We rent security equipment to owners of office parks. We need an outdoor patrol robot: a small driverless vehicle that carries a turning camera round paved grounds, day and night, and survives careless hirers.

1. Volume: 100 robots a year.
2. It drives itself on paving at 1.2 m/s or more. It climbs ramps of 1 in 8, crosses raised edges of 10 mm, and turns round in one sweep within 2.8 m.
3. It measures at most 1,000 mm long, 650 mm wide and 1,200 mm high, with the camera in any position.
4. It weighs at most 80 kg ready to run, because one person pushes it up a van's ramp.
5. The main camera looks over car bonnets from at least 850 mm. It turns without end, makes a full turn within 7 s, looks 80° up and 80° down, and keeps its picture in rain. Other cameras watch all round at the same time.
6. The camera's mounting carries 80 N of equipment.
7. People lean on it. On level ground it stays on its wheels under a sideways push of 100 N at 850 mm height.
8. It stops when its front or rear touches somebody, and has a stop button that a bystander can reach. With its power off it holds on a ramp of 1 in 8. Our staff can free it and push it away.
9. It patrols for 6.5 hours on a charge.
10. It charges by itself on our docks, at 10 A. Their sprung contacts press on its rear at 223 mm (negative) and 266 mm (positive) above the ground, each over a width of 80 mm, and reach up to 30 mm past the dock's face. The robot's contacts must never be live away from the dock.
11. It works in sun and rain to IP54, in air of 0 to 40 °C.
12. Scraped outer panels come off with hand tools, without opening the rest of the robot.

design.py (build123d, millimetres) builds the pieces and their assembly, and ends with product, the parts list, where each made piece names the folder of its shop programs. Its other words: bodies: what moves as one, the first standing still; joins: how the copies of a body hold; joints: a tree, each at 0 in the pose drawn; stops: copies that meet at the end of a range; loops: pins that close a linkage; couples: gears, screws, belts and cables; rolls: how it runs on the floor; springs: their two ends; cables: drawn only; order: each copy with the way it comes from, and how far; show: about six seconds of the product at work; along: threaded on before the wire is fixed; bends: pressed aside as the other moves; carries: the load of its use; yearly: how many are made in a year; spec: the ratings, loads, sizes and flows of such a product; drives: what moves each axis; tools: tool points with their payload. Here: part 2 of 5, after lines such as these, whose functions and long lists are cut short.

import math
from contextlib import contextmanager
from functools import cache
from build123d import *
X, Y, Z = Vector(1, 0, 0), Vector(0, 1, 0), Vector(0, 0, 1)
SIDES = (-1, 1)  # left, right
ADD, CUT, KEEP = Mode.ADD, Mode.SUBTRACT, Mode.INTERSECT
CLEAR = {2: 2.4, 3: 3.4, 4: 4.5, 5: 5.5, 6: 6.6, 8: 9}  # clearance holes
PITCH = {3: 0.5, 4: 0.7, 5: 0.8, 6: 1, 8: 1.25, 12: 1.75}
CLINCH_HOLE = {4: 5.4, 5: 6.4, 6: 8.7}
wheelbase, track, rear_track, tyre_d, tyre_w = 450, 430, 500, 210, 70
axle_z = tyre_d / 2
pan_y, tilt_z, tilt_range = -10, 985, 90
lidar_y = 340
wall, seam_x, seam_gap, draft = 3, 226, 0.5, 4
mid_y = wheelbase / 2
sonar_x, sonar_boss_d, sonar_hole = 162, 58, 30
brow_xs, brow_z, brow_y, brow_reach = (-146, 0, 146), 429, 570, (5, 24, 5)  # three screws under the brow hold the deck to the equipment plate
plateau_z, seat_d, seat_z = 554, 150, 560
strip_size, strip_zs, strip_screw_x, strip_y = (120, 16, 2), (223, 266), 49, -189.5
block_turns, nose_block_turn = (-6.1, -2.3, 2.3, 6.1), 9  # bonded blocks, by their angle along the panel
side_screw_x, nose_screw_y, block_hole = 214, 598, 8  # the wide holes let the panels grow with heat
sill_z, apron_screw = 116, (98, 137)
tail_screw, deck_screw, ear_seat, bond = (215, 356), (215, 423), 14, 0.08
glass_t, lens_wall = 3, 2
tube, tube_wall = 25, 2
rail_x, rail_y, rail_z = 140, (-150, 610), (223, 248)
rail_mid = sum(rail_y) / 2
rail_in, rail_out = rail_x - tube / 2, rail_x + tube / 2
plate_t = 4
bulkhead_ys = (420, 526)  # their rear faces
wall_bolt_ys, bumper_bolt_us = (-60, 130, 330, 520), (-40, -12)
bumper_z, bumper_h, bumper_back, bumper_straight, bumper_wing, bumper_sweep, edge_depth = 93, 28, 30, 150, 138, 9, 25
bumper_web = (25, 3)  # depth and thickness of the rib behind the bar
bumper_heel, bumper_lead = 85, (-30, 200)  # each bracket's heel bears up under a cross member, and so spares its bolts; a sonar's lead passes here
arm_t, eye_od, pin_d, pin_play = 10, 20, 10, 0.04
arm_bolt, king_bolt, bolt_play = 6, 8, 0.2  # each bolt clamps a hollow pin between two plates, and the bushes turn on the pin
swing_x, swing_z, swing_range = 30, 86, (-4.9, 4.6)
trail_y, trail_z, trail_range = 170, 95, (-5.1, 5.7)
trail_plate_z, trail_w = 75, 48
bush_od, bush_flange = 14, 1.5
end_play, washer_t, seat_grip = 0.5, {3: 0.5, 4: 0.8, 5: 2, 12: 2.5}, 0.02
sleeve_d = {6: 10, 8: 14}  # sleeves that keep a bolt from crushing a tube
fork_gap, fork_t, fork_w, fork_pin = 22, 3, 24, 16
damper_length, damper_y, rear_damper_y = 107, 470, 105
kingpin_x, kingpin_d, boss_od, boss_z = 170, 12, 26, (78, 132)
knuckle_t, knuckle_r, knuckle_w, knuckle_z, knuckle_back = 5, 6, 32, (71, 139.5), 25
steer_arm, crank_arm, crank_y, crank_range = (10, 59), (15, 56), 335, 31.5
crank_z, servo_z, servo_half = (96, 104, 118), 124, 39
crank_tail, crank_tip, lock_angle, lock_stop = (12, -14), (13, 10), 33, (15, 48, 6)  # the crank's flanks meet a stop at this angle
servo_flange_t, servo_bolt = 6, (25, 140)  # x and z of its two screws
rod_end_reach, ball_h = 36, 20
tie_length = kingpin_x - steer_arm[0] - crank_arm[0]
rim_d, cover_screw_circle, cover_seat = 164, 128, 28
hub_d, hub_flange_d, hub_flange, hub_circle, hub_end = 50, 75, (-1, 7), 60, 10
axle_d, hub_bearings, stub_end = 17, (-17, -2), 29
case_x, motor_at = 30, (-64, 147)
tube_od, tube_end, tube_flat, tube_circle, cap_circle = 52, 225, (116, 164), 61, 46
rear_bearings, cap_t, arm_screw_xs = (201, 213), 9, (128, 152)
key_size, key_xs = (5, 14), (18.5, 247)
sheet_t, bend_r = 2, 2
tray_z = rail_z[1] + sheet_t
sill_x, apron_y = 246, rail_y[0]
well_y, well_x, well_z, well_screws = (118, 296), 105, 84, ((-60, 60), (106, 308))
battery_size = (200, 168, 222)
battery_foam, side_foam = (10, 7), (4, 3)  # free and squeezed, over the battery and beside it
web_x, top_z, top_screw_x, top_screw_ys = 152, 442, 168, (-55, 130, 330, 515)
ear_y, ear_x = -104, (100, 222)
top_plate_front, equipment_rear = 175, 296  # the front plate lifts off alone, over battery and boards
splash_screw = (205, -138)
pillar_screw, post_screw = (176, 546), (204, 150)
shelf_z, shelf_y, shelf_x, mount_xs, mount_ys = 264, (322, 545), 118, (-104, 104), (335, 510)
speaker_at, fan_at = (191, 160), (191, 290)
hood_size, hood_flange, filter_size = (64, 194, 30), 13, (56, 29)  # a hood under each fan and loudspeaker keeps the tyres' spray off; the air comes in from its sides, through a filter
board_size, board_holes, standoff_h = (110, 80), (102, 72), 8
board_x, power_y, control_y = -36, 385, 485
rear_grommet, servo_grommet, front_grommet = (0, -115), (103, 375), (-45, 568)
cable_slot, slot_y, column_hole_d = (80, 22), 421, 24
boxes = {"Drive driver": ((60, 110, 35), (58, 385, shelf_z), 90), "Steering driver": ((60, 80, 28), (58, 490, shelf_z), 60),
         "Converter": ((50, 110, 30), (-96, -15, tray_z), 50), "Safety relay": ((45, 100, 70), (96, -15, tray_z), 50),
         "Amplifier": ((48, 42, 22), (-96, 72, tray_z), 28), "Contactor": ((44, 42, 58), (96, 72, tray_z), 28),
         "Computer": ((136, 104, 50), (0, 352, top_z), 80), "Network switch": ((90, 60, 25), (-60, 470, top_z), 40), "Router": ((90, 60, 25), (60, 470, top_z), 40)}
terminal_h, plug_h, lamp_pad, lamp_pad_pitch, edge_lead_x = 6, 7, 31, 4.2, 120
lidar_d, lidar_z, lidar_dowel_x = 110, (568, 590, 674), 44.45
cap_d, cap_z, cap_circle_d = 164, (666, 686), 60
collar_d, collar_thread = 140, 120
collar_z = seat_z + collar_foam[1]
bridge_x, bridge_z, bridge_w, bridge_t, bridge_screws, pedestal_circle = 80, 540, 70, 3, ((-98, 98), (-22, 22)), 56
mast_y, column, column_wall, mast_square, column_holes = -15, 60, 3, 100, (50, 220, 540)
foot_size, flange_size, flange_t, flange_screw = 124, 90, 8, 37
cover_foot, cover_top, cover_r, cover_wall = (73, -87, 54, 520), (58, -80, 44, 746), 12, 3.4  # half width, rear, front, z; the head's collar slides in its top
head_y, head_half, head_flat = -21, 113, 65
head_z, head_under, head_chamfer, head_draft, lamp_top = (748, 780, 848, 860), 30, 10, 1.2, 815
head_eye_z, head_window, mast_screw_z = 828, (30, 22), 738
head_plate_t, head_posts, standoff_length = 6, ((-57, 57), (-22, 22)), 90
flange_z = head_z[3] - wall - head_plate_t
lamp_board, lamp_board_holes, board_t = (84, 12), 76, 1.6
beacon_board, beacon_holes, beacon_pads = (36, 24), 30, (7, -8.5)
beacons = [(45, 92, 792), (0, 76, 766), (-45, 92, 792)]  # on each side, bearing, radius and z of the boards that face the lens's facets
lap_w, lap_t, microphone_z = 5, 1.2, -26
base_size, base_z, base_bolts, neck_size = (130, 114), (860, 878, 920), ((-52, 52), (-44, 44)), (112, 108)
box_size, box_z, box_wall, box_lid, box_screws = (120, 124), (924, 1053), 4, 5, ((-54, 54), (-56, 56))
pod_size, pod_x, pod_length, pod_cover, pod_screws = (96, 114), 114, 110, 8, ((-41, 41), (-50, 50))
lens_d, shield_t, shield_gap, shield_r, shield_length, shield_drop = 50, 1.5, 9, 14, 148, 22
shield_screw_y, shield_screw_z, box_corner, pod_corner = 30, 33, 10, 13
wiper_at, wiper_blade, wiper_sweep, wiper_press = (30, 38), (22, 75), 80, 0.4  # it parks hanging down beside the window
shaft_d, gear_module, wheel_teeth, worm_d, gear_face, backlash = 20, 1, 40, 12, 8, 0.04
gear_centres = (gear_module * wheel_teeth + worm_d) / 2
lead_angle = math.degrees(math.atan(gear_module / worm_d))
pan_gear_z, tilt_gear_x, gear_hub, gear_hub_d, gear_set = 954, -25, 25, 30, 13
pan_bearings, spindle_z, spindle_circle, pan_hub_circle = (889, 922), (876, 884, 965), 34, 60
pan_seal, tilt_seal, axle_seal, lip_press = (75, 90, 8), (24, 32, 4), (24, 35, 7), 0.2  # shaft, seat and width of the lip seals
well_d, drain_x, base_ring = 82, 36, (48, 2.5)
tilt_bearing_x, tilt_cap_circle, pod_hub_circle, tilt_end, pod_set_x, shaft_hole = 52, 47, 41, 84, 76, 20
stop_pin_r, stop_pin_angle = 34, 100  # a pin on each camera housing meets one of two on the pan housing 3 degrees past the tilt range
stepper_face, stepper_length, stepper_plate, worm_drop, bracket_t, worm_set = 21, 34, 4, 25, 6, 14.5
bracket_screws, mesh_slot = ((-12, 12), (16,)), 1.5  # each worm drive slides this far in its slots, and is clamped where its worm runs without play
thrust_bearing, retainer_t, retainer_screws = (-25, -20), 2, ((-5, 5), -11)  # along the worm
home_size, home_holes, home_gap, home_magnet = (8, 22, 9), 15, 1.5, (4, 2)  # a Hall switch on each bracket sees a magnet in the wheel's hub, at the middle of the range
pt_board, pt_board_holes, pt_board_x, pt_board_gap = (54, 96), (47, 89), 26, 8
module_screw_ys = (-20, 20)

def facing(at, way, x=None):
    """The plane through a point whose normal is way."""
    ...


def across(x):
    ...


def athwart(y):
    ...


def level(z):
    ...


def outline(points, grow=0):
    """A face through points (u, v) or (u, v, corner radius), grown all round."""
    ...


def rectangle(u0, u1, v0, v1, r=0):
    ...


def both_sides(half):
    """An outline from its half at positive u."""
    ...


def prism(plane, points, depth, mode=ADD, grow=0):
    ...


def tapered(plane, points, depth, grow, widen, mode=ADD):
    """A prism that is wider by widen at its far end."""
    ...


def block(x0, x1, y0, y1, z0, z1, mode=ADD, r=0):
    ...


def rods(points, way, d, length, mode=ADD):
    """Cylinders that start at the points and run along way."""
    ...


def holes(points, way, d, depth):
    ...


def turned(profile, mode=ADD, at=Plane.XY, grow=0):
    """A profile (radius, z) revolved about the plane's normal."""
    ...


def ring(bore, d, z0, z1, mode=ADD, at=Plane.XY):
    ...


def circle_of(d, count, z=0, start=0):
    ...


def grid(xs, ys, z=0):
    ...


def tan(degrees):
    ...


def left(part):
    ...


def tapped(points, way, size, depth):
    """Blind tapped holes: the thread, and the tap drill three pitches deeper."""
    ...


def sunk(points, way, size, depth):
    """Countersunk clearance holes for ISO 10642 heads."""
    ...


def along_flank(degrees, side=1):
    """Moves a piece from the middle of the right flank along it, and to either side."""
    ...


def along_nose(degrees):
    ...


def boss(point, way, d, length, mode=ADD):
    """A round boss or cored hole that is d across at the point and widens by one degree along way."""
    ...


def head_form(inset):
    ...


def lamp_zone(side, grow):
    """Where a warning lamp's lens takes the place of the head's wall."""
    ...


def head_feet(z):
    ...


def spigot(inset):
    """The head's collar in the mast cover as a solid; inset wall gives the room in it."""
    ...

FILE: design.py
def beacon_places(s):
    """The backs of a side's three boards, from front to rear: z outward, y up."""
    ways = [(X * s).rotate(Axis.Z, s * bearing) for bearing, _, _ in beacons]
    return [Plane(Vector(0, head_y, z) + way * r, x_dir=Z.cross(way), z_dir=way + Z * tan(1)).location for way, (_, r, z) in zip(ways, beacons)]


def beacon_screws(z):
    return grid((-beacon_holes / 2, beacon_holes / 2), [0], z)


def make_head_bottom():
    low, waist, top = head_z[0], head_z[1], flange_z - standoff_length
    with BuildPart() as p:
        add(head_form(0))
        add(head_form(wall), mode=CUT)
        block(-130, 130, -150, 110, waist - 0.2, 900, CUT)
        lip, half = [(3.3, -0.2), (3.8, -0.2), (4, lap_w), (5.6, lap_w), (5.9, -3.5)], head_flat - 3  # the head's top laps over it
        for s in SIDES:
            add(lamp_zone(s, 0), mode=CUT)
            prism(across(-half), [(head_y + s * (head_half - by), waist + z) for by, z in lip], 2 * half)
        add(spigot(0))
        add(spigot(wall), mode=CUT)
        block(-7, 7, cover_top[1] + 5, cover_top[1] + 16, mast_screw_z - 5, mast_screw_z + 7)  # for the screw through the mast cover
        holes([(0, cover_top[1], mast_screw_z)], Y, 2.3, 16)
        for point in head_feet(top):
            boss(point, -Z, 9, top - low - 1)
            boss(Vector(point) - Z * 9, Z, 4.7, 9, CUT)
        for place in (place for s in SIDES for place in beacon_places(s)):
            crown = Plane((place * Pos(0, 3, 0)).position, x_dir=Plane(place).x_dir, z_dir=Z)
            height = crown.origin.Z - low - 1
            for u, _, _ in beacon_screws(0):
                tapered(crown, rectangle(u - 2.5, u + 2.5, 0, 5), -height, 0, height * tan(1))
            holes(on_plane(place, beacon_screws(0)), -axis_of(place), 1.6, 6)
    return p.part


def head_lens_form():
    """The lens as a solid, with the lip that the head's top laps over."""
    with BuildPart(mode=Mode.PRIVATE) as p:
        add(head_form(0))
        add(lamp_zone(1, -0.05), mode=KEEP)
        with BuildPart():
            add(head_form(wall + 0.15))
            add(lamp_zone(1, lap_w), mode=KEEP)
            block(head_flat + 0.05, 130, -150, 110, head_z[1] + 0.5, 900, KEEP)
    return p.part


def make_head_lens():
    with BuildPart() as p:
        add(head_lens_form())
        add(head_form(wall + 0.15 + lap_t), mode=CUT)
        with BuildPart(mode=CUT):
            add(head_form(wall))
            block(0, 130, -150, 110, 700, head_z[1] + 0.5, KEEP)
    return p.part


def wheel_cover_face():
    r = rim_d / 2 - 1
    return [(r, 0), (r, 2), (r - 3, 3.5), (51, 3.5), (49, 5), (24, 5), (21, 7), (0, 7)]


def make_wheel_cover():
    """About the wheel's axis, from its seat on the rim."""
    with BuildPart() as p:
        turned([(0, 4), (20, 4), (23, 2), (48, 2), (50.5, 0), *wheel_cover_face()])
        holes(circle_of(cover_screw_circle, 6), Z, CLEAR[4], 5)
    return p.part



def folded(path, t, r):
    """The section of a bent sheet: path runs along one face, the metal lies to its left, r is the inner radius."""
    points = [Vector(p) for p in path]
    ways = [(b - a).normalized() for a, b in zip(points, points[1:])]
    near, far = [], []
    for p, u, v in zip(points, ways[:1] + ways, ways + ways[-1:]):
        turn = u.cross(v).Z
        q = p + Z.cross(u + v) * (t / (1 + u.dot(v)))
        inner, outer = (r, r + t) if abs(turn) > 1e-6 else (0, 0)
        near.append((p.X, p.Y, outer if turn > 0 else inner))
        far.append((q.X, q.Y, inner if turn > 0 else outer))
    return near + far[::-1]


def square_tube(plane, length, size=tube, t=tube_wall, r=3):
    section = rectangle(-size / 2, size / 2, -size / 2, size / 2, r)
    prism(plane, section, length)
    prism(plane, section, length, CUT, -t)


def make_rail():
    half = (rail_y[1] - rail_y[0]) / 2
    with BuildPart() as p:
        square_tube(athwart(half), 2 * half)
        holes([(0, y - rail_mid, -tube) for y in wall_bolt_ys], Z, sleeve_d[6] + 0.1, 2 * tube)
        holes([(-tube, s * (half + u), 0) for s in SIDES for u in bumper_bolt_us], X, sleeve_d[6] + 0.1, 2 * tube)
    return p.part


def cross_member(hole_xs, d):
    with BuildPart() as p:
        square_tube(across(-rail_in), 2 * rail_in)
        holes([(x, 0, -tube) for x in hole_xs], Z, d, tube + (tube if len(hole_xs) > 1 else 0))
    return p.part


def make_cross_member():
    return cross_member([90], 5)  # vent for welding


def make_mast_member():
    return cross_member([-mast_square / 2, mast_square / 2], sleeve_d[8] + 0.25)


def make_bulkhead():
    """Carries the swing arms' pins; drawn about their height."""
    top, low = rail_z[1] - 8 - swing_z, rail_z[0] - swing_z
    with BuildPart() as p:
        prism(level(0), both_sides([(46, -15, 12), (46, 50, 30), (116, low - 4, 6), (116, top, 3)]), plate_t)
        prism(level(0), both_sides([(22, 78, 8), (62, low - 16, 6)]), plate_t, CUT)
        holes(grid((-swing_x, swing_x), [0]), Z, arm_bolt + bolt_play, plate_t)
        holes(grid((-servo_bolt[0], servo_bolt[0]), [servo_bolt[1] - swing_z]), Z, CLEAR[6], plate_t)  # in the front one, the way for the key
    return p.part


def make_hanger():
    top = rail_z[1] - 8 - trail_z
    with BuildPart() as p:
        prism(level(0), both_sides([(15, -15, 12), (30, top, 3)]), plate_t)
        holes([(0, 0, 0)], Z, arm_bolt + bolt_play, plate_t)
    return p.part


def make_damper_fork():
    """Stands on z = 0; the damper's bolt runs along y."""
    y, top = fork_gap / 2 + fork_t, fork_pin + 10
    with BuildPart() as p:
        prism(across(-fork_w / 2), folded([(-y, top), (-y, 0), (y, 0), (y, top)], fork_t, 3), fork_w)
        prism(athwart(20), [(-fork_w / 2, -1), (fork_w / 2, -1), (fork_w / 2, top, 6), (-fork_w / 2, top, 6)], 40, KEEP)
        holes([(0, -20, fork_pin)], Y, 8.2, 40)
    return p.part


def make_servo_bracket():
    """A channel about the crank's axis; the gearbox stands on z = 0."""
    reach = bulkhead_ys[0] - servo_flange_t - crank_y
    with BuildPart() as p:
        prism(athwart(reach), folded([(-servo_half, 26), (-servo_half, -3), (servo_half, -3), (servo_half, 26)], 3, 3), reach + 30)
        holes([(0, 0, 0)], -Z, 32.2, 3)
        holes(circle_of(42, 4, start=45), -Z, CLEAR[4], 3)
    return p.part


def make_servo_flange():
    """About the middle of its screws."""
    with BuildPart() as p:
        block(-45, 45, servo_z - 9 - servo_bolt[1], servo_z + 32 - servo_bolt[1], 0, servo_flange_t, r=4)
        holes(grid((-servo_bolt[0], servo_bolt[0]), [0]), Z, 6, servo_flange_t)
    return p.part


def lock_stop_y():
    """How far ahead of the crank's axis its flank crosses the side of the servo's bracket, at full lock."""
    tail, tip = (Vector(p).rotate(Axis.Z, -lock_angle) for p in (crank_tail, Vector(crank_arm) + crank_tip))
    return tail.Y + (servo_half - tail.X) * (tip.Y - tail.Y) / (tip.X - tail.X)


def make_lock_stop():
    """From its front lower corner."""
    width, height, t = lock_stop
    with BuildPart() as p:
        prism(level(0), [(0, 0), (0, height, 3), (-width, height, 3), (-width, 0, 3)], t)
    return p.part


def bumper_line(out):
    """The bumper's plan, out from the bar's back, with y = 0 at that back."""
    x = bumper_straight + out * tan(bumper_sweep / 2)
    end = bumper_straight + bumper_wing + out * math.sin(math.radians(bumper_sweep)) - 5
    drop = (end - x) * tan(bumper_sweep)
    return [(-end, out - drop), (-x, out), (x, out), (end, out - drop)]


def make_bumper_bar():
    with BuildPart() as p:
        prism(level(0), folded(bumper_line(0), plate_t, 6), bumper_h)
        holes([(-edge_lead_x, 0, bumper_h / 2)], Y, 6, plate_t)  # the edge's lead
    return p.part


def make_bumper_web():
    (a, b, c, d), depth = bumper_line(0), bumper_web[0]
    with BuildPart() as p:
        prism(level(0), [a, (*b, 6), (*c, 6), d, *reversed(bumper_line(-depth))], bumper_web[1])
    return p.part


def make_bumper_bracket():
    """In (outward from the rail's end, z)."""
    low, top = bumper_z + bumper_web[1], bumper_z + bumper_h - 3
    with BuildPart() as p:
        prism(level(0), [(-bumper_heel, rail_z[0], 2), (-52, rail_z[0], 2), (-52, rail_z[1] - 2, 3), (0, rail_z[1] - 2, 3), (0, top, 10), (bumper_back, top), (bumper_back, low), (-24, low, 12),
                         (-50, rail_z[0] - 26, 20), (-bumper_heel, rail_z[0] - 11, 4)], plate_t)
        holes([(*bumper_lead, 0)], Z, 9, plate_t)
        holes(grid(bumper_bolt_us, [sum(rail_z) / 2]), Z, CLEAR[6], plate_t)
    return p.part


# ---------------------------------------------------------------- suspension and steering

def sleeve(bore, d, length, c=0.5):
    with BuildPart() as p:
        a, b, h = bore / 2, d / 2, length / 2
        turned([(a, c - h), (a + c, -h), (b, -h), (b, h), (a + c, h), (a, h - c)])
    return p.part


def swing_eye_length():
    return bulkhead_ys[1] - bulkhead_ys[0] - plate_t - 2 * bush_flange - end_play


def make_swing_eye():
    return sleeve(bush_od, eye_od, swing_eye_length())


def make_trailing_eye():
    return sleeve(bush_od, eye_od, tube - 2 * bush_flange - end_play)


def make_kingpin_boss():
    return sleeve(kingpin_d + 4, boss_od, boss_z[1] - boss_z[0])


def make_swing_arm():
    """About the kingpin; the right one as it lies."""
    root = swing_x + eye_od / 2 - kingpin_x
    with BuildPart() as p:
        prism(level(-arm_t / 2), [(root, -16), (-40, -16, 20), (-4, -9), (-4, 9), (-44, 42, 20), (-90, 46, 40), (root, 66)], arm_t)
        holes([(0, 0, -arm_t)], Z, boss_od, 2 * arm_t)
        prism(level(-arm_t), [(root + 14, 0, 6), (-92, 0, 6), (-92, 28, 6), (root + 14, 42, 6)], 2 * arm_t, CUT)
    return p.part


def make_trailing_arm():
    """About the middle of the axle's seat."""
    with BuildPart() as p:
        prism(level(0), both_sides([(trail_w / 2 - 0.5, -16, 4), (trail_w / 2 - 0.5, rear_damper_y + 18, 20), (10, trail_y - 16, 10), (10, trail_y + 9, 2)]), arm_t)
        holes(grid([x - rail_x for x in arm_screw_xs], [0]), Z, CLEAR[6], arm_t)
    return p.part


def make_swing_pin():
    return sleeve(arm_bolt + bolt_play, pin_d - pin_play, bulkhead_ys[1] - bulkhead_ys[0] - plate_t, 0.3)


def make_trailing_pin():
    return sleeve(arm_bolt + bolt_play, pin_d - pin_play, tube, 0.3)


def make_kingpin():
    return sleeve(king_bolt + bolt_play, kingpin_d - pin_play, knuckle_z[1] - knuckle_z[0] - 2 * knuckle_t, 0.3)


def stub_grip():
    """Where the stub axle's M12 starts: just inside its washer."""
    return hub_end + knuckle_back + washer_t[12] - 0.2


def make_stub_axle():
    r, grip, end, relief = axle_d / 2, stub_grip(), stub_end + knuckle_back, 2 * PITCH[12]
    root = 6 - 0.7 * PITCH[12]
    with BuildPart() as p:
        turned([(0, -4), (10.5, -4), (11, -3.5), (11, 0), (r, 0), (r, grip - relief - 0.5), (r - 0.5, grip - relief), (root, grip - relief), (root, grip), (6, grip), (6, end - 1), (5, end), (0, end)])
    return p.part


def make_rail_sleeve():
    return sleeve(CLEAR[6], sleeve_d[6], tube, 0.3)


def make_mast_sleeve():
    return sleeve(CLEAR[8], sleeve_d[8], tube, 0.3)


def make_bearing_spacer():
    return sleeve(axle_d + 0.1, 22, 3, 0.3)


@cache
def make_knuckle_right():
    """A yoke about the kingpin at the axle's height; its lower lug runs on as the steering arm."""
    low, top, w = knuckle_z[0] - axle_z, knuckle_z[1] - axle_z, knuckle_w / 2
    x, y = -steer_arm[0], -steer_arm[1]
    with BuildPart() as p:
        prism(athwart(w), folded([(-14, low), (knuckle_back, low), (knuckle_back, top), (-14, top)], knuckle_t, knuckle_r), knuckle_w)
        prism(level(low), [(-14, w, 10), (30, w), (30, -w), (-14, -w, 10)], top - low, KEEP)
        prism(level(low), [(-14, 0), (x - 12, y - 11, 10), (x + 11, y - 11, 10), (9, -w), (9, 0)], knuckle_t)
        holes([(0, 0, low)], Z, king_bolt + bolt_play, top - low)
        holes([(x, y, low)], Z, 8.2, knuckle_t)
        holes([(knuckle_back, 0, 0)], -X, axle_d - 0.03, knuckle_t)
    return p.part


def make_knuckle_left():
    return left(make_knuckle_right())


def keyway(bore, width, z0, z1):
    block(0, bore / 2 + width * 0.45, -width / 2, width / 2, z0, z1, CUT)


def make_crank():
    low, top, hub = (z - crank_z[0] for z in crank_z)
    x, y = crank_arm
    with BuildPart() as p:
        prism(level(low), both_sides([(*crank_tail, 10), (x + crank_tip[0], y + crank_tip[1], 9)]), top)
        rods([(0, 0, 0)], Z, 22, hub)
        holes([(0, 0, 0)], Z, 12, hub)
        keyway(12, 4, low, hub)
        holes(grid((-x, x), [y]), Z, 8.2, top)
    return p.part


def make_tie_rod():
    half, body = tie_length / 2 - rod_end_reach + 14, tie_length / 2 - rod_end_reach - 10
    with BuildPart() as p:
        side = [(6, body - 1), (5, body), (3.1, body), (3.1, body + 2.5), (4, body + 2.5), (4, half - 1), (3, half), (0, half)]
        turned([*side, *[(r, -z) for r, z in reversed(side)]])
        holes([(-7, 0, 0)], X, 4, 14)  # a tommy bar holds it while the nuts are locked; the toe is set by half turns of a rod end
    return p.part


# ---------------------------------------------------------------- hubs and rear axle

def hub_outside(start, neck):
    r, f = hub_d / 2, hub_flange_d / 2
    return [*neck, (r, start), (r, hub_flange[0]), (f - 0.5, hub_flange[0]), (f, hub_flange[0] + 0.5), (f, hub_flange[1]), (r, hub_flange[1]), (r, hub_end - 0.5), (r - 0.5, hub_end)]


def make_front_hub():
    (a, b), seat = hub_bearings, 20 - seat_grip / 2
    with BuildPart() as p:
        turned([*hub_outside(a + 0.5, [(20.5, a), (hub_d / 2 - 0.5, a)]), (20.5, hub_end), (seat, hub_end - 0.5), (seat, b), (17.5, b), (17.5, a + 12), (seat, a + 12), (seat, a + 0.5)])
        holes(circle_of(hub_circle, 4, hub_flange[0], 45), Z, 6, 8)
    return p.part


def make_rear_hub():
    start, r = tube_end - rear_track / 2, axle_d / 2
    with BuildPart() as p:
        turned([*hub_outside(-10, [(r + 0.5, start), (11.5, start), (12, start + 1.5), (12, -10)]), (r + 0.5, hub_end), (r, hub_end - 0.5), (r, start + 0.5)])
        keyway(axle_d, key_size[0], start, hub_end)
        holes(circle_of(hub_circle, 4, hub_flange[0], 45), Z, 6, 8)
    return p.part


def make_axle_tube():
    """Along z, which counts from the differential's middle; the seat for the arm faces -y."""
    r, seat = tube_od / 2, rear_bearings[0]
    with BuildPart() as p:
        turned([(9.5, case_x - 3), (19.5, case_x - 3), (19.98, case_x - 2.5), (19.98, case_x), (35, case_x), (35, case_x + 8), (r, case_x + 8), (r, tube_end), (20.5, tube_end),
                (20 - seat_grip / 2, tube_end - 0.5), (20 - seat_grip / 2, seat), (14, seat), (14, seat - 12), (9.5, seat - 12)])
        flat = trail_plate_z + arm_t - axle_z
        block(-30, 30, flat - 10, flat, *tube_flat, CUT)
        holes([(0, flat, x) for x in arm_screw_xs], Y, 6, -flat)
        holes(circle_of(tube_circle, 6, case_x), Z, CLEAR[4], 8)
        tapped(circle_of(cap_circle, 4, tube_end, 45), -Z, 3, 9)
    return p.part


def make_seal_cap():
    with BuildPart() as p:
        turned([(16, 0), (tube_od / 2 + 1, 0), (tube_od / 2 + 1, cap_t - 0.5), (tube_od / 2 + 0.5, cap_t), (18, cap_t), (17.5, cap_t - 0.5), (17.5, cap_t - 7), (16, cap_t - 7)])
        holes(circle_of(cap_circle, 4, 0, 45), Z, CLEAR[3], cap_t)
    return p.part


def make_half_shaft():
    r, seat, shoulder, end = axle_d / 2, rear_bearings[0], rear_track / 2 + hub_end - 2, rear_track / 2 + stub_end
    width, length = key_size
    with BuildPart() as p:
        turned([(0, 9), (r - 0.5, 9), (r, 9.5), (r, seat - 10), (11, seat - 10), (11, seat), (r, seat), (r, shoulder - 0.5), (r - 0.5, shoulder), (4.8, shoulder),
                (4.8, shoulder + 3.5), (6, shoulder + 3.5), (6, end - 1), (5, end), (0, end)])
        for z in key_xs:
            with BuildSketch(across(r - 3)):
                with Locations((0, z)):
                    SlotOverall(length, width, rotation=90)
            extrude(amount=4, mode=CUT)
    return p.part


# ---------------------------------------------------------------- tray and skeleton

def box_screws_of(name):
    _, (x, y, z), pitch = boxes[name]
    return [(x, y + s * pitch / 2, z) for s in SIDES]


def boxes_on(z):
    return [name for name in boxes if boxes[name][1][2] == z]


def side_screws():
    return [(along_flank(a, s) * Pos(side_screw_x, mid_y, tray_z)).position for s in SIDES for a in block_turns]


def nose_screws():
    return [(along_nose(s * nose_block_turn) * Pos(0, nose_screw_y, tray_z)).position for s in SIDES]


def vent_screws(at, side):
    return [(side * at[0] + u, at[1] + v, tray_z) for u in (-25, 25) for v in (-25, 25)]


def hood_screws(side, z):
    return [(side * fan_at[0], mid_y + t * (hood_size[1] / 2 + hood_flange - 6), z) for t in SIDES]


def make_air_hood():
    """It hangs from z = 0."""
    width, half, depth = hood_size[0], hood_size[1] / 2, hood_size[2]
    side = [(half + hood_flange, -sheet_t), (half, -sheet_t), (half, -depth)]
    with BuildPart() as p:
        prism(across(-width / 2), folded([(-y, z) for y, z in side] + side[::-1], sheet_t, bend_r), width)
        holes([(0, y - mid_y, 0) for _, y, _ in hood_screws(1, 0)], -Z, CLEAR[4], sheet_t)
    return p.part


def mast_bolts(z):
    return grid((-mast_square / 2, mast_square / 2), (mast_y - mast_square / 2, mast_y + mast_square / 2), z)


def make_tray():
    low, bend = rail_z[1], bend_r + sheet_t
    with BuildPart() as p:
        half = [(124, apron_y + bend + 2), (124, apron_y), (232, apron_y, 10), (248, -120), (260, 0), (266, 125), (255, 160), (255, mid_y - 28), (sill_x - bend, mid_y - 28),
                (sill_x - bend, mid_y + 28), (255, mid_y + 28), (255, 298), (266, 333), (260, 450), (249, 560), (240, 598, 10)]
        prism(level(low), [*half, (0, 688, 660), *both_sides(half)[len(half):]], sheet_t)
        block(-115, 115, apron_y + bend, apron_y + bend + 3, low, tray_z)
        prism(across(-115), folded([(apron_y + bend + 1, tray_z), (apron_y, tray_z), (apron_y, apron_screw[1] - 12)], sheet_t, bend_r), 230)
        for s in SIDES:
            tab = folded([(sill_x, sill_z - 8), (sill_x, tray_z), (sill_x - bend - 1, tray_z)], sheet_t, bend_r)
            prism(athwart(mid_y + 25), [(s * x, *rest) for x, *rest in tab], 50)
            for y in (mid_y - 28, mid_y + 25):
                block(s * (sill_x - bend - 2), s * sill_x, y, y + 3, low, tray_z, CUT)
            holes([(s * sill_x, mid_y, sill_z)], X * -s, CLINCH_HOLE[4], sheet_t)
            holes([(s * apron_screw[0], apron_y, apron_screw[1])], Y, CLINCH_HOLE[4], sheet_t)
            holes(hood_screws(s, tray_z), -Z, CLINCH_HOLE[4], sheet_t)
            for at in (speaker_at, fan_at):
                holes(vent_screws(at, s), -Z, CLEAR[4], sheet_t)
                for k, half in ((-2, 14), (-1, 22), (0, 25), (1, 22), (2, 14)):
                    block(s * at[0] - half, s * at[0] + half, at[1] + 9 * k - 3, at[1] + 9 * k + 3, low, tray_z, CUT, 2.5)
        block(-well_x - 1, well_x + 1, well_y[0] - 2.5, well_y[1] + 2.5, low, tray_z, CUT, 1)
        holes(grid(*well_screws, tray_z), -Z, CLINCH_HOLE[5], sheet_t)
        holes([*side_screws(), *nose_screws()], -Z, block_hole, sheet_t)
        holes(grid((-rail_x, rail_x), wall_bolt_ys, low), Z, CLEAR[6], sheet_t)
        holes(mast_bolts(low), Z, CLEAR[8], sheet_t)
        holes(grid((-splash_screw[0], splash_screw[0]), [splash_screw[1]], low), Z, CLINCH_HOLE[4], sheet_t)
        holes([*grid(mount_xs, mount_ys, tray_z), *[at for name in boxes_on(tray_z) for at in box_screws_of(name)]], -Z, CLEAR[4], sheet_t)
        holes([(*at, low) for at in (rear_grommet, servo_grommet, front_grommet)], Z, 22, sheet_t)
    return p.part


def make_battery_well():
    (y0, y1), top = well_y, tray_z - 2 * sheet_t
    with BuildPart() as p:
        prism(athwart(y1 - sheet_t), folded([(-well_x, top), (-well_x, well_z), (well_x, well_z), (well_x, top)], sheet_t, bend_r), y1 - y0 - 2 * sheet_t)
        holes([(0, sum(well_y) / 2, well_z)], Z, 6, sheet_t)  # drain
    return p.part


def make_well_end():
    y = well_y[0]
    with BuildPart() as p:
        prism(across(-well_x), folded([(y - 20, tray_z), (y, tray_z), (y, well_z)], sheet_t, bend_r), 2 * well_x)
        holes(grid(well_screws[0], well_screws[1][:1], tray_z), Z, CLEAR[5], sheet_t)
    return p.part

def battery_top():
    return well_z + sheet_t + 3 + battery_size[2]


def make_battery_pad():
    return make_pad((26, battery_size[1] - 14), 3)


def make_battery_strap():
    (y0, y1), foot, top = well_y, tray_z + sheet_t, battery_top() + battery_foam[1]
    with BuildPart() as p:
        prism(across(-14), folded([(y0 - 20, foot), (y0 + 1, foot), (y0 + 1, top), (y1 - 1, top), (y1 - 1, foot), (y1 + 20, foot)], sheet_t, bend_r), 28)
        holes(grid([0], well_screws[1], foot), Z, CLEAR[5], sheet_t)
    return p.part


def make_skeleton_wall():
    """The right one as it stands, about the rails' middle."""
    half, under = 305, top_z - sheet_t
    with BuildPart() as p:
        prism(athwart(half), folded([(rail_in + 1, tray_z), (web_x + sheet_t, tray_z), (web_x + sheet_t, under - sheet_t), (top_screw_x + 10, under - sheet_t)], sheet_t, bend_r), 2 * half)
        for y in (-215, -72, 72, 215):
            prism(across(web_x - 1), rectangle(y - 56, y + 56, tray_z + 26, under - 26, 14), 4, CUT)
        holes([(rail_x, y - rail_mid, tray_z) for y in wall_bolt_ys], Z, CLEAR[6], sheet_t)
        holes([(top_screw_x, y - rail_mid, under) for y in top_screw_ys], -Z, CLINCH_HOLE[5], sheet_t)
    return p.part


def nuts_at(*spots):
    return [(s * x, y, top_z) for s in SIDES for x, y in spots]


def bridge_feet(z):
    return grid(bridge_screws[0], [lidar_y + y for y in bridge_screws[1]], z)


def make_top_plate():
    """The rear one, round the mast; its ears carry the tail and the deck."""
    low, bend, (inner, outer) = top_z - sheet_t, bend_r + sheet_t, ear_x
    with BuildPart() as p:
        prism(level(low), both_sides([(inner - 3, ear_y + bend + 3), (inner, ear_y + bend + 3), (inner, ear_y + bend), (outer, ear_y + bend), (outer, top_plate_front, 8), (125, top_plate_front, 8), (125, 85, 15)]), sheet_t)
        for s in SIDES:
            prism(across(min(s * inner, s * outer)), folded([(ear_y + bend + 1, top_z), (ear_y, top_z), (ear_y, tail_screw[1] - 11)], sheet_t, bend_r), outer - inner)
            holes([(s * x, ear_y, z) for x, z in (tail_screw, deck_screw)], Y, CLINCH_HOLE[4], sheet_t)
        block(-60, 60, mast_y - 52, mast_y + 62, low, top_z, CUT, 10)
        holes(grid((-top_screw_x, top_screw_x), top_screw_ys[:2], low), Z, CLEAR[5], sheet_t)
        holes(nuts_at(post_screw), -Z, CLINCH_HOLE[4], sheet_t)
    return p.part


def cable_way(grow):
    (w, h), r = cable_slot, 10 + grow
    return rectangle(-w / 2 - grow, w / 2 + grow, slot_y - h / 2 - grow, slot_y + h / 2 + grow, r)


def make_equipment_plate():
    """Carries computer, network and lidar, and on its lip the deck."""
    low, bend, lip = top_z - sheet_t, bend_r + sheet_t, brow_xs[-1] + 12
    with BuildPart() as p:
        prism(level(low), both_sides([(214, equipment_rear, 8), (190, 540), (184, 558, 8), (lip, 558, 3), (lip, brow_y - bend)]), sheet_t)
        prism(across(-lip), folded([(brow_y, brow_z - 8), (brow_y, top_z), (brow_y - bend - 1, top_z)], sheet_t, bend_r), 2 * lip)
        holes([(x, brow_y, brow_z) for x in brow_xs], -Y, CLINCH_HOLE[4], sheet_t)
        prism(level(low), cable_way(0), sheet_t, CUT)
        holes(grid((-top_screw_x, top_screw_x), top_screw_ys[2:], low), Z, CLEAR[5], sheet_t)
        holes(nuts_at(pillar_screw), -Z, CLINCH_HOLE[4], sheet_t)
        holes(bridge_feet(low), Z, CLINCH_HOLE[5], sheet_t)
        holes([at for name in boxes_on(top_z) for at in box_screws_of(name)], -Z, CLEAR[4], sheet_t)
    return p.part


def make_splash_plate():
    """Closes the tray toward the tail; the cooling air leaves through its slots."""
    half = [(222, splash_screw[1] + 6, 3), (222, -155.5, 3)]
    with BuildPart() as p:
        prism(level(0), [*half, (0, -203, 1000), *both_sides(half)[2:]], sheet_t)
        block(-73, 73, -200, -172, 0, sheet_t, CUT, 3)  # for the contact carrier
        for s in SIDES:
            block(s * sonar_x - 18, s * sonar_x + 18, -200, -156, 0, sheet_t, CUT, 3)
            for x, y in ((18, -157), (78, -157), (114, -157), (18, -166), (78, -166), (114, -166)):
                block(s * x - 15, s * x + 15, y - 2.5, y + 2.5, 0, sheet_t, CUT, 2)
        holes([(-strip_screw_x, -157, 0)], Z, 9, sheet_t)  # the lower strip's lead
        holes(grid((-splash_screw[0], splash_screw[0]), [splash_screw[1]]), Z, CLEAR[4], sheet_t)
    return p.part


def board_posts(y, z):
    return [(board_x + s * board_holes[0] / 2, y + t * board_holes[1] / 2, z) for s in SIDES for t in SIDES]


def make_electronics_tray():
    low = shelf_z - sheet_t
    with BuildPart() as p:
        prism(athwart(shelf_y[1]), folded([(-shelf_x - 6, low + 18), (-shelf_x - 6, low), (shelf_x + 6, low), (shelf_x + 6, low + 18)], sheet_t, bend_r), shelf_y[1] - shelf_y[0])
        holes([*grid(mount_xs, mount_ys, shelf_z), *[at for name in boxes_on(shelf_z) for at in box_screws_of(name)]], -Z, CLEAR[4], sheet_t)
        holes([*board_posts(power_y, low), *board_posts(control_y, low)], Z, 4.2, sheet_t)
        holes([(*servo_grommet, low)], Z, 22, sheet_t)
    return p.part


def make_lidar_bridge():
    foot, top, x = top_z, bridge_z - bridge_t, bridge_x - bridge_t
    with BuildPart() as p:
        prism(athwart(lidar_y + bridge_w / 2), folded([(-x - 31, foot), (-x, foot), (-x, top), (x, top), (x, foot), (x + 31, foot)], bridge_t, 3), bridge_w)
        holes(bridge_feet(foot), Z, CLEAR[5], bridge_t)
        holes([(u, lidar_y + v, top) for u, v, _ in circle_of(pedestal_circle, 4, start=45)], Z, CLEAR[5], bridge_t)
        holes([(0, lidar_y, top)], Z, 40, bridge_t)
    return p.part


# ---------------------------------------------------------------- lidar mount and mast

def make_lidar_pedestal():
    """From the bridge up; the deck is clamped between its shoulder and the collar."""
    shoulder, top, r = seat_z - wall - bridge_z, lidar_z[0] - bridge_z, collar_thread / 2
    with BuildPart() as p:
        turned([(20, 0), (36, 0), (36, shoulder - 5), (69, shoulder - 5), (69, shoulder), (r - 1.2, shoulder), (r - 1.2, shoulder + 3), (r, shoulder + 3), (r, top - 1), (r - 1, top), (3.3, top), (3.3, top - 6), (20, top - 6)])
        tapped(circle_of(pedestal_circle, 4, start=45), Z, 5, 13)
        holes([(lidar_dowel_x, 0, top)], -Z, 4 - seat_grip, top)  # mates with a lidar base: 1/4-20 between two dowel holes 88.9 apart, of which one sets its heading
        holes([(0, -12.5, top)], -Z, 12, 8)
    return p.part


def make_lidar_collar():
    r, h = collar_thread / 2, lidar_z[0] - collar_z
    with BuildPart() as p:
        turned([(r, 0), (collar_d / 2, 0), (collar_d / 2, 2), (r + 4, h), (r, h)])
        with BuildSketch(level(2)):  # for a pin spanner
            with PolarLocations(collar_d / 2, 4, 45):
                SlotOverall(14, 5)
        extrude(amount=h, mode=CUT)
    return p.part


def make_lidar_cap():
    r, h, seat = cap_d / 2, cap_z[1] - cap_z[0], lidar_z[2] - cap_z[0]
    with BuildPart() as p:
        turned([(0, seat), (lidar_d / 2 + 0.2, seat), (lidar_d / 2 + 0.2, 0), (r, 0), (r, 8, 3), (40, h, 60), (0, h)])
        sunk(circle_of(cap_circle_d, 3, h, 90), -Z, 3, h)
    return p.part


def make_mast_column():
    length = flange_z - flange_t - tray_z - flange_t
    with BuildPart() as p:
        square_tube(level(0), length, column, column_wall, 4)
        holes([(0, 0, z) for z in column_holes], Y, column_hole_d, column)  # cables
    return p.part


def make_mast_foot():
    with BuildPart() as p:
        block(-foot_size / 2, foot_size / 2, -foot_size / 2, foot_size / 2, 0, flange_t, r=10)
        holes([(x, y - mast_y, 0) for x, y, _ in mast_bolts(0)], Z, CLEAR[8], flange_t)  # four M8 on a 100 square
    return p.part


def flange_screws(z):
    return grid((-flange_screw, flange_screw), (mast_y - flange_screw, mast_y + flange_screw), z)


def make_mast_flange():
    with BuildPart() as p:
        block(-flange_size / 2, flange_size / 2, -flange_size / 2, flange_size / 2, 0, flange_t, r=6)
        holes([(0, 0, 0)], Z, 40, flange_t)
        holes([(x, y - mast_y, 0) for x, y, _ in flange_screws(0)], Z, 5, flange_t)
    return p.part


def make_head_plate():
    with BuildPart() as p:
        block(-66, 66, -56, 56, 0, head_plate_t, r=8)
        holes([(0, 0, 0)], Z, 30, head_plate_t)
        holes(grid(*base_bolts), Z, 6, head_plate_t)
        sunk([(x, y - pan_y, head_plate_t) for x, y, _ in flange_screws(0)], -Z, 5, head_plate_t)
        sunk(grid(*head_posts, head_plate_t), -Z, 4, head_plate_t)
    return p.part


# ---------------------------------------------------------------- pan-tilt camera

def centred(size, r=0):
    return rectangle(-size[0] / 2, size[0] / 2, -size[1] / 2, size[1] / 2, r)


def make_camera_base():
    flange, top, floor = base_z[1] - base_z[0], base_z[2] - base_z[0], spindle_z[0] - base_z[0]
    x, y, (bore, cord), seat = neck_size[0] / 2, neck_size[1] / 2, base_ring, pan_seal[1] / 2
    with BuildPart() as p:
        prism(level(0), centred(base_size, 5), flange)
        quarter = [(42, -y, 10), (42, -32, 9), (x, -32, 3)]
        prism(level(flange), both_sides([*quarter, *[(u, -v, r) for u, v, r in reversed(quarter)]]), top - flange)
        holes([(0, 0, top)], -Z, well_d, top - floor)
        turned([(0, top), (seat + 0.5, top), (seat, top - 0.5), (seat, top - pan_seal[2]), (0, top - pan_seal[2])], CUT)
        holes([(0, 0, floor)], -Z, 44.1, 2)
        holes([(0, 0, 0)], Z, 16, floor)
        ring(bore - 0.8, bore + 6, 0, 0.76 * cord, CUT)  # an O-ring seals the cables' way into the head
        holes(grid(*base_bolts), Z, CLEAR[6], flange)  # four M6
        holes(circle_of(spindle_circle, 4, start=45), Z, CLEAR[4], floor)
        holes(circle_of(spindle_circle, 4, start=45), Z, 8, 5)
        for s in SIDES:  # the well drains through its floor into these notches
            block(s * drain_x, s * 70, -4, 4, 0, 8, CUT)
            holes([(s * drain_x, 0, 0)], Z, 8, 8)
            holes([(s * drain_x, 0, floor)], -Z, 5, floor)
    return p.part


def spindle_thread():
    """Where the M20x1 for the lock nut starts and ends."""
    return pan_gear_z + gear_face / 2 - 0.5 - spindle_z[0], spindle_z[2] - spindle_z[0]


def make_pan_spindle():
    flange, (start, top) = spindle_z[1] - spindle_z[0], spindle_thread()
    r, seat, set_z = shaft_d / 2, pan_bearings[0] - spindle_z[0], pan_gear_z - gear_set - spindle_z[0]
    with BuildPart() as p:
        turned([(6.25, -2), (21.5, -2), (22, -1.5), (22, flange), (11.75, flange), (11.75, seat), (r, seat), (r, start - 2), (r - 0.8, start - 2), (r - 0.8, start), (r, start),
                (r, top - 0.7), (r - 0.7, top), (6.25, top)])
        holes(circle_of(spindle_circle, 4, -2, 45), Z, 4, flange + 2)
        block(r - 0.8, 12, -8, 8, set_z - 4, set_z + 4, CUT)
    return p.part


def make_pan_spacer():
    return sleeve(shaft_d + 0.1, 23.5, pan_bearings[1] - pan_bearings[0] - 7, 0.3)


def pan_hub_screws(z):
    return circle_of(pan_hub_circle, 3, z, 60)


def make_pan_hub():
    """From its lower bearing up; the seal's lip runs on its flange."""
    top, under, seat, r = pan_bearings[1] + 7 - pan_bearings[0], box_z[0] - pan_bearings[0], 16 - seat_grip / 2, pan_seal[0] / 2
    with BuildPart() as p:
        turned([(16.5, 0), (21, 0), (21, under - 13), (r - 1, under - 13), (r, under - 11), (r, under), (20.98, under), (20.98, top - 0.5), (20.5, top), (16.5, top),
                (seat, top - 0.5), (seat, top - 7), (14.5, top - 7), (14.5, 7), (seat, 7), (seat, 0.5)])
        holes(pan_hub_screws(under), -Z, 4, 13)
    return p.part


def bracket_place(axis):
    """The motor bracket of the pan or the tilt, about the pan axis."""
    return (Plane((gear_centres, 0, pan_gear_z), x_dir=-Y, z_dir=Z) if axis == "pan" else Plane((tilt_gear_x, 0, tilt_z + gear_centres), x_dir=Y, z_dir=X)).location


def mesh_slots(axis, face, lift):
    """The slots of a bracket's screws, from a face that lies so far under its worm, in a piece that is drawn lift lower."""
    with BuildSketch(Plane(Pos(0, 0, -lift) * bracket_place(axis)).offset(-face)) as slots:
        with Locations(*grid(*bracket_screws)):
            SlotCenterToCenter(mesh_slot, CLEAR[4], rotation=90)
    return slots.sketch


def pt_board_posts(z):
    return [(pt_board_x + s * pt_board_holes[0] / 2, t * pt_board_holes[1] / 2, z) for s in SIDES for t in SIDES]


def make_pan_floor():
    with BuildPart() as p:
        prism(level(0), centred(box_size, 6), box_lid)
        holes([(0, 0, 0)], Z, 42, box_lid)
        sunk(grid(*box_screws), Z, 4, box_lid)
        sunk(pan_hub_screws(box_lid), -Z, 4, box_lid)
        extrude(mesh_slots("pan", worm_drop + box_lid, box_z[0]), amount=box_lid, mode=CUT)
    return p.part


def make_pan_lid():
    with BuildPart() as p:
        prism(level(0), centred(box_size, 6), box_lid)
        sunk(grid(*box_screws, box_lid), -Z, 4, box_lid)
        holes(pt_board_posts(0), Z, 3, box_lid)
    return p.part


def profile_room(size, corner):
    x, y = size[0] / 2 - box_wall, size[1] / 2 - box_wall
    return both_sides([(x - corner, -y, 3), (x, corner - y, 3), (x, y - corner, 3), (x - corner, y, 3)])


def stop_pins(x, z):
    """On a side of the pan housing, about the tilt axis at z."""
    a = math.radians(stop_pin_angle)
    return [(x, s * stop_pin_r * math.sin(a), z + stop_pin_r * math.cos(a)) for s in SIDES]


def make_pan_housing():
    length, axis, half = box_z[1] - box_z[0] - 2 * box_lid, tilt_z - box_z[0] - box_lid, box_size[0] / 2
    with BuildPart() as p:
        prism(level(0), centred(box_size, 6), length)
        prism(level(0), profile_room(box_size, box_corner), length, CUT)
        tapped(grid(*box_screws), Z, 4, 12)
        tapped(grid(*box_screws, length), -Z, 4, 12)
        holes([(-half, 0, axis)], X, 38, 2 * half)
        holes([(-half, u, axis + v) for u, v, _ in circle_of(tilt_cap_circle, 4, start=45)], X, 3, 2 * half)
        holes(stop_pins(-half, axis), X, 4 - seat_grip, 2 * half)
        extrude(mesh_slots("tilt", half + tilt_gear_x, box_z[0] + box_lid), amount=box_wall, mode=CUT)
    return p.part


def home_place():
    """The foot of the Hall switch on its bracket."""
    return Pos(-gear_hub_d / 2 - home_gap - home_size[0] / 2, -gear_centres, bracket_t - worm_drop)


def home_screws(z):
    return on_plane(home_place(), grid([0], (-home_holes / 2, home_holes / 2), z))


def make_motor_bracket():
    """About the worm's middle, which runs along x; it stands on z = -worm_drop, with the wheel toward -y."""
    (back, seat), plate, wing = thrust_bearing, stepper_face - stepper_plate, -gear_centres - home_size[1] / 2
    with BuildPart() as p:
        prism(level(-worm_drop), [(back, wing, 2), (-plate, wing, 2), (-plate, -9, 6.5), (plate, -9, 6.5), (plate, -21), (stepper_face, -21), (stepper_face, 21), (back, 21, 2)], bracket_t)
        block(back, seat + 2, -9, 9, -worm_drop, 9)
        block(plate, stepper_face, -21, 21, -worm_drop, 21)
        prism(across(plate), [(-13, -5.5, 2.5), (-13, 5.5, 2.5), (-22, 5.5), (-22, -5.5)], stepper_plate, CUT)  # the wheel's teeth pass here
        holes([(stepper_face, 0, 0)], -X, 22.1, stepper_plate)  # NEMA 17
        holes([(stepper_face, s * 15.5, t * 15.5) for s in SIDES for t in SIDES], -X, CLEAR[3], stepper_plate)
        holes([(back, 0, 0)], X, 11 - seat_grip / 2, seat - back)
        holes([(back, 0, 0)], X, 9, seat + 2 - back)
        holes([(back, y, retainer_screws[1]) for y in retainer_screws[0]], X, 3, seat + 2 - back)
        holes(grid(*bracket_screws, -worm_drop), Z, 4, bracket_t)
        holes(home_screws(0), -Z, 3, bracket_t)
    return p.part


def bracket_pad_t():
    return box_size[0] / 2 - box_wall + tilt_gear_x - worm_drop


def make_bracket_pad():
    """Between the tilt's bracket and the housing's wall."""
    with BuildPart() as p:
        block(-20, 20, 0, 23, 0, bracket_pad_t(), r=3)
        holes(grid(*bracket_screws), Z, CLEAR[4], bracket_pad_t())
    return p.part


def make_bearing_retainer():
    """Holds the worm's bearing against its shoulder, so that the stepper bears no thrust."""
    with BuildPart() as p:
        block(-9, 9, retainer_screws[1] - 5, 9, 0, retainer_t, r=2)
        holes([(0, 0, 0)], Z, 9, retainer_t)
        holes(grid(retainer_screws[0], [retainer_screws[1]]), Z, CLEAR[3], retainer_t)
    return p.part


def worm_groove():
    """The worm's groove in an axial section: radius, half width."""
    pitch = math.pi * gear_module
    return [(worm_d / 2 + h, pitch / 4 + h * tan(20)) for h in (-1.25 * gear_module, 1.2 * gear_module)]


def make_worm():
    pitch, tip = math.pi * gear_module, worm_d / 2 + gear_module
    (r0, w0), (r1, w1) = worm_groove()
    end, seat = thrust_bearing[0] + 0.2, thrust_bearing[1]
    with BuildPart() as p:
        turned([(0, end), (2.2, end), (2.5, end + 0.3), (2.5, seat), (3.4, seat), (3.4, -7), (tip, -7), (tip, 7), (4.6, 7), (4.6, 11.5), (tip, 11.5), (tip, stepper_face - 2.5), (2.5, stepper_face - 2.5), (2.5, 0), (0, 0)])
        turn = Solid.sweep(Plane.XZ * outline([(r0, -w0), (r1, -w1), (r1, w1), (r0, w0)]), Wire([Edge.make_helix(pitch, pitch, r0)]), is_frenet=True)
        for k in range(-3, 3):
            add(Pos(0, 0, k * pitch) * Rot(0, 0, 90) * turn, mode=CUT)
        holes([(tip, 0, worm_set)], -X, 3, tip)
        tapped([(0, 0, end)], Z, 3, 6.5)
    return p.part


def gear_outline(turn):
    """Involute teeth, a tooth on +x."""
    pitch_r = gear_module * wheel_teeth / 2
    base, root, tip = pitch_r * math.cos(math.radians(20)), pitch_r - 1.25 * gear_module, pitch_r + gear_module
    involute = lambda r: math.tan(math.acos(base / r)) - math.acos(base / r)
    half = lambda r: math.degrees((math.pi * gear_module / 2 - backlash) / (2 * pitch_r) + involute(pitch_r) - involute(max(r, base)))
    at = lambda r, a: Vector(r, 0).rotate(Axis.Z, a + turn)
    edges, step = [], 360 / wheel_teeth
    for a in (k * step for k in range(wheel_teeth)):
        edges += [Edge.make_three_point_arc(*[at(r, a - half(r)) for r in (root, pitch_r, tip)]), Edge.make_line(at(tip, a - half(tip)), at(tip, a + half(tip))),
                  Edge.make_three_point_arc(*[at(r, a + half(r)) for r in (tip, pitch_r, root)]), Edge.make_line(at(root, a + half(root)), at(root, a + step - half(root)))]
    return Face(Wire(edges))


def make_worm_wheel():
    """About the middle of its teeth; the hub points to -z, its set screw to +x, its magnet to +y."""
    h, r, hub = gear_face / 2, shaft_d / 2, gear_hub_d / 2
    twist = math.degrees(h * tan(lead_angle) / (gear_module * wheel_teeth / 2))
    with BuildPart() as p:
        loft([level(s * h) * gear_outline(s * twist) for s in SIDES], ruled=True)
        turned([(0, -gear_hub), (11.75, -gear_hub), (11.75, 1 - gear_hub), (hub, 1 - gear_hub), (hub, -h), (0, -h)])
        turned([(0, -gear_hub), (r + 0.3, -gear_hub), (r, 0.3 - gear_hub), (r, h - 0.3), (r + 0.3, h), (0, h)], CUT)
        holes([(hub, 0, -gear_set)], -X, 4, 10)
        seat, depth = home_magnet[0] / 2 + 0.05, home_magnet[1] + 0.2
        turned([(0, 0), (seat, 0), (seat, depth), (0, depth + seat * tan(31))], CUT, facing((0, hub, -gear_set), -Y))
    return p.part


def make_tilt_shaft():
    """Along z; the wheel's flat faces +x, the hubs' flats -y."""
    r = shaft_d / 2
    with BuildPart() as p:
        turned([(6, -tilt_end), (r - 0.5, -tilt_end), (r, 0.5 - tilt_end), (r, tilt_end - 0.5), (r - 0.5, tilt_end), (6, tilt_end)])
        block(r - 0.8, 12, -8, 8, tilt_gear_x - gear_set - 4, tilt_gear_x - gear_set + 4, CUT)
        for s in SIDES:
            block(-8, 8, -12, 0.8 - r, s * pod_set_x - 4, s * pod_set_x + 4, CUT)
        holes([(r, 0, shaft_hole)], -X, 9, r)  # cables
    return p.part


def make_tilt_cap():
    """From the housing's outer face; the seal follows the bearing into the same bore."""
    seat = tilt_bearing_x - box_size[0] / 2
    with BuildPart() as p:
        turned([(14.5, seat - 1.5), (18.5, seat - 1.5), (18.98, seat - 1), (18.98, 0), (29, 0), (29, 3), (16.5, 3), (16 - seat_grip / 2, 2.5), (16 - seat_grip / 2, seat), (14.5, seat)])
        sunk(circle_of(tilt_cap_circle, 4, 3, 45), -Z, 3, 3)
    return p.part


def make_pod_hub():
    """From the camera housing's outer face, into it; the set screw points to -y, and the seal's lip runs on its nose."""
    face, r, land = pod_x - pod_size[0] / 2, shaft_d / 2, tilt_seal[0] / 2
    start, end = tilt_bearing_x + 7 - face, tilt_end - face
    with BuildPart() as p:
        turned([(r + 0.3, start), (land - 0.5, start), (land, start + 1), (land, -2.5), (25, -2.5), (25, 0), (15.98, 0), (15.98, end - 0.5), (15.5, end), (r, end), (r, start + 0.3)])
        sunk(circle_of(pod_hub_circle, 4, -2.5, 45), Z, 3, 2.5)
        holes([(0, -16, pod_set_x - face)], Y, 4, 10)
    return p.part


def shield_screws():
    """On the right camera housing, about its middle: point and outward way."""
    return [(Vector(at), way) for s in SIDES for at, way in (((0, s * shield_screw_y, pod_size[1] / 2), Z), ((pod_size[0] / 2, s * shield_screw_y, shield_screw_z), X))]


def make_pod_housing():
    half = pod_length / 2
    with BuildPart() as p:
        prism(athwart(half), centred(pod_size, 6), pod_length)
        prism(athwart(half), profile_room(pod_size, pod_corner), pod_length, CUT)
        for s in SIDES:
            tapped([(x, s * half, z) for x, z, _ in grid(*pod_screws)], Y * -s, 3, 10)
        holes([(-pod_size[0] / 2, 0, 0)], X, 32, box_wall)
        holes([(-pod_size[0] / 2, u, v) for u, v, _ in circle_of(pod_hub_circle, 4, start=45)], X, 3, box_wall)
        holes([(-pod_size[0] / 2, 0, stop_pin_r)], X, 4 - seat_grip, box_wall)
        for at, way in shield_screws():
            holes([at], -way, 3, box_wall)
        sunk([(0, y, -pod_size[1] / 2) for y in module_screw_ys], Z, 4, box_wall)
    return p.part


def pod_lid(window=False, wiper=False):
    """Its inner face lies on z = 0."""
    with BuildPart() as p:
        prism(level(0), centred(pod_size, 6), pod_cover)
        if window:
            holes([(0, 0, 0)], Z, lens_d, pod_cover)
            holes([(0, 0, pod_cover)], -Z, lens_d + 6, glass_t)  # the glass lies flush
        else:
            prism(level(0), centred((68, 86), 8), pod_cover - 3, CUT)
        if wiper:
            holes([(-wiper_at[0], wiper_at[1], 0)], Z, 8, pod_cover)
        holes(grid(*pod_screws), Z, CLEAR[3], pod_cover)
        holes(grid(*pod_screws, pod_cover), -Z, 6, 3.5)
    return p.part


def make_pod_back():
    return pod_lid()


def make_lamp_front():
    return pod_lid(True)


def make_camera_front():
    return pod_lid(True, True)


def make_sun_shield():
    x, z = pod_size[0] / 2 + shield_gap, pod_size[1] / 2 + shield_gap
    half = shield_length / 2
    with BuildPart() as p:
        prism(athwart(half), folded([(-pod_size[0] / 2 - 3, z), (x, z), (x, shield_drop)], shield_t, shield_r), shield_length)
        prism(across(x - 1), [(-half, z), (-half, shield_drop, 6), (half, shield_drop, 6), (half, z), (half + 5, z), (half + 5, 0), (-half - 5, 0), (-half - 5, z)], 4, CUT)
        for at, way in shield_screws():
            holes([at], way, CLEAR[3], 12)
    return p.part


# ---------------------------------------------------------------- boards

def bare_board(size, hole_points, d):
    with BuildPart() as p:
        prism(level(0), centred(size, 2), board_t)
        holes(hole_points, Z, d, board_t)
    return p.part


def corner_holes(pitch):
    return grid((-pitch[0] / 2, pitch[0] / 2), (-pitch[1] / 2, pitch[1] / 2))


def make_power_board():
    return bare_board(board_size, corner_holes(board_holes), 3.2)


def make_control_board():
    return bare_board(board_size, corner_holes(board_holes), 3.2)


def make_pan_tilt_board():
    return bare_board(pt_board, corner_holes(pt_board_holes), 3.2)


def make_lamp_board():
    return bare_board(lamp_board, grid((-lamp_board_holes / 2, lamp_board_holes / 2), [0]), 2.2)


def make_beacon_board():
    return bare_board(beacon_board, beacon_screws(0), 2.2)


HEADS = {"ISO4762": {3: (5.5, 3), 4: (7, 4), 5: (8.5, 5), 6: (10, 6), 8: (13, 8)}, "ISO7380": {3: (5.7, 1.65), 4: (7.6, 2.2), 5: (9.5, 2.75), 8: (14, 4.4)},
         "TAPPING": {2.2: (4, 1.6), 2.9: (5.5, 2.4)}}
NUTS = {"ISO10511": {4: (7, 3.2, 5), 6: (10, 5.2, 7), 8: (13, 6.8, 9.2), 12: (18, 10.8, 14.4)}, "ISO4035": {8: (13, 4, 4)}}


def hexagon(flats, z0, z1, mode=ADD):
    prism(level(z0), [p[:2] for p in circle_of(flats / math.cos(math.pi / 6), 6)], z1 - z0, mode)


def make_screw(kind, d, length):
    r = d / 2
    shank = [(0, -length), (r - 0.3, -length), (r, 0.3 - length)]
    with BuildPart() as p:
        if kind == "ISO4026":
            turned([*shank, (r, 0), (0, 0)])
            top = 0
        elif kind == "ISO10642":
            turned([*shank, (r, r - 1.12 * d), (1.12 * d, 0), (0, 0)])
            top = 0
        else:
            head, top = HEADS[kind][d]
            crown = [(head / 2, top)] if kind == "ISO4762" else [(head / 2, 0.2 * top), (0.4 * head, 0.62 * top), (0.22 * head, top)]
            turned([*shank, (r, 0), (head / 2, 0), *crown, (0, top)])
        hexagon({"ISO4762": 0.8, "ISO4026": 0.5}.get(kind, 0.6) * d, top - 0.4 * d, top, CUT)
    return p.part


def make_nut(kind, d):
    flats, body, top = NUTS[kind][d]
    with BuildPart() as p:
        hexagon(flats, 0, body)
        rods([(0, 0, 0)], Z, 0.9 * flats, top)
        holes([(0, 0, 0)], Z, d, top)
    return p.part


def make_ring(bore, d, height):
    with BuildPart() as p:
        ring(bore, d, 0, height)
    return p.part


def make_lip_seal(shaft, d, width):
    """Its lip stands lip_press into the shaft."""
    r = shaft / 2
    with BuildPart() as p:
        turned([(r + 1, 0), (d / 2, 0), (d / 2, width), (r + 0.6, width), (r - lip_press, 0.5 * width)])
    return p.part


def make_o_ring(bore, cord):
    with BuildPart() as p:
        Torus((bore + cord) / 2, cord / 2)
    return p.part


def make_slotted_nut():
    with BuildPart() as p:
        turned([(shaft_d / 2, 0), (13, 0), (16, 1.5), (16, 6), (shaft_d / 2, 6)])
        with PolarLocations(16, 4):
            Box(4, 4, 14, mode=CUT)
    return p.part


def make_home_switch():
    """It senses toward +x."""
    with BuildPart() as p:
        prism(level(0), centred(home_size[:2], 1), home_size[2])
        holes(grid([0], (-home_holes / 2, home_holes / 2)), Z, 3.2, home_size[2])
    return p.part


def make_disc(d, height):
    with BuildPart() as p:
        rods([(0, 0, 0)], Z, d, height)
    return p.part


def make_pad(size, height, r=2):
    with BuildPart() as p:
        prism(level(0), centred(size, r), height)
    return p.part


def make_clinch_nut(d):
    with BuildPart() as p:
        ring(d, {4: 7.9, 5: 8.7}[d], 0, 2)
        ring(d, CLINCH_HOLE[d], -0.9, 0)
    return p.part


def make_hex_standoff():
    with BuildPart() as p:
        hexagon(7, 0, standoff_length)
        rods([(0, 0, -6)], Z, 4, 6)
        holes([(0, 0, standoff_length)], -Z, 4, 10)
    return p.part


def make_insert(d):
    with BuildPart() as p:
        ring(d, d + 1, -8, 0)
    return p.part


def make_bush(bore, d, length, flange_d, flange):
    with BuildPart() as p:
        ring(bore, d, -length, 0)
        ring(bore, flange_d, 0, flange)
    return p.part


def make_key(width, length):
    with BuildPart() as p:
        with BuildSketch():
            SlotOverall(length, width)
        extrude(amount=width)
    return p.part


def make_tyre():
    r, w, seat = tyre_d / 2, tyre_w / 2, rim_d / 2
    with BuildPart() as p:
        grooves = [q for z in (-12, 0, 12) for q in ((r, z - 1.5), (r - 2, z - 1.5), (r - 2, z + 1.5), (r, z + 1.5))]
        turned([(seat, -w), (r, -w, 15), *grooves, (r, w, 15), (seat, w)])
        with Locations((0, 0, -w + 10), (0, 0, w - 10)):
            with PolarLocations(r + 1, 36):
                Box(9, 3.5, 16, mode=CUT)
    return p.part


def make_rim():
    r, disc = rim_d / 2, hub_flange[1]
    with BuildPart() as p:
        turned([(hub_d / 2 + 0.1, disc), (r - 5, disc), (r - 4, -33), (r, -33), (r, cover_seat), (57, cover_seat), (52, disc + 6), (hub_d / 2 + 0.1, disc + 6)])
        holes(circle_of(hub_circle, 4, disc, 45), Z, CLEAR[6], 6)  # four M6 on a 60 circle
        holes(circle_of(cover_screw_circle, 6, cover_seat), -Z, 4, 10)
    return p.part


def make_gear_case():
    """About the axle's middle, as it stands."""
    y, z = motor_at[0], motor_at[1] - axle_z
    with BuildPart() as p:
        with BuildSketch(across(-case_x)):
            Circle(35)
            with Locations((y, z)):
                Circle(41)
            make_hull()
        extrude(amount=2 * case_x)
        holes([(-case_x, 0, 0)], X, 28.2, 2 * case_x)
        rods([(0, y, z + 40)], Z, 8, 8)  # breather
        for s in SIDES:
            holes([(s * case_x, 0, 0)], X * -s, 40, 3)
            holes([(s * case_x, u, v) for u, v, _ in circle_of(tube_circle, 6)], X * -s, 4, 11)
    return p.part
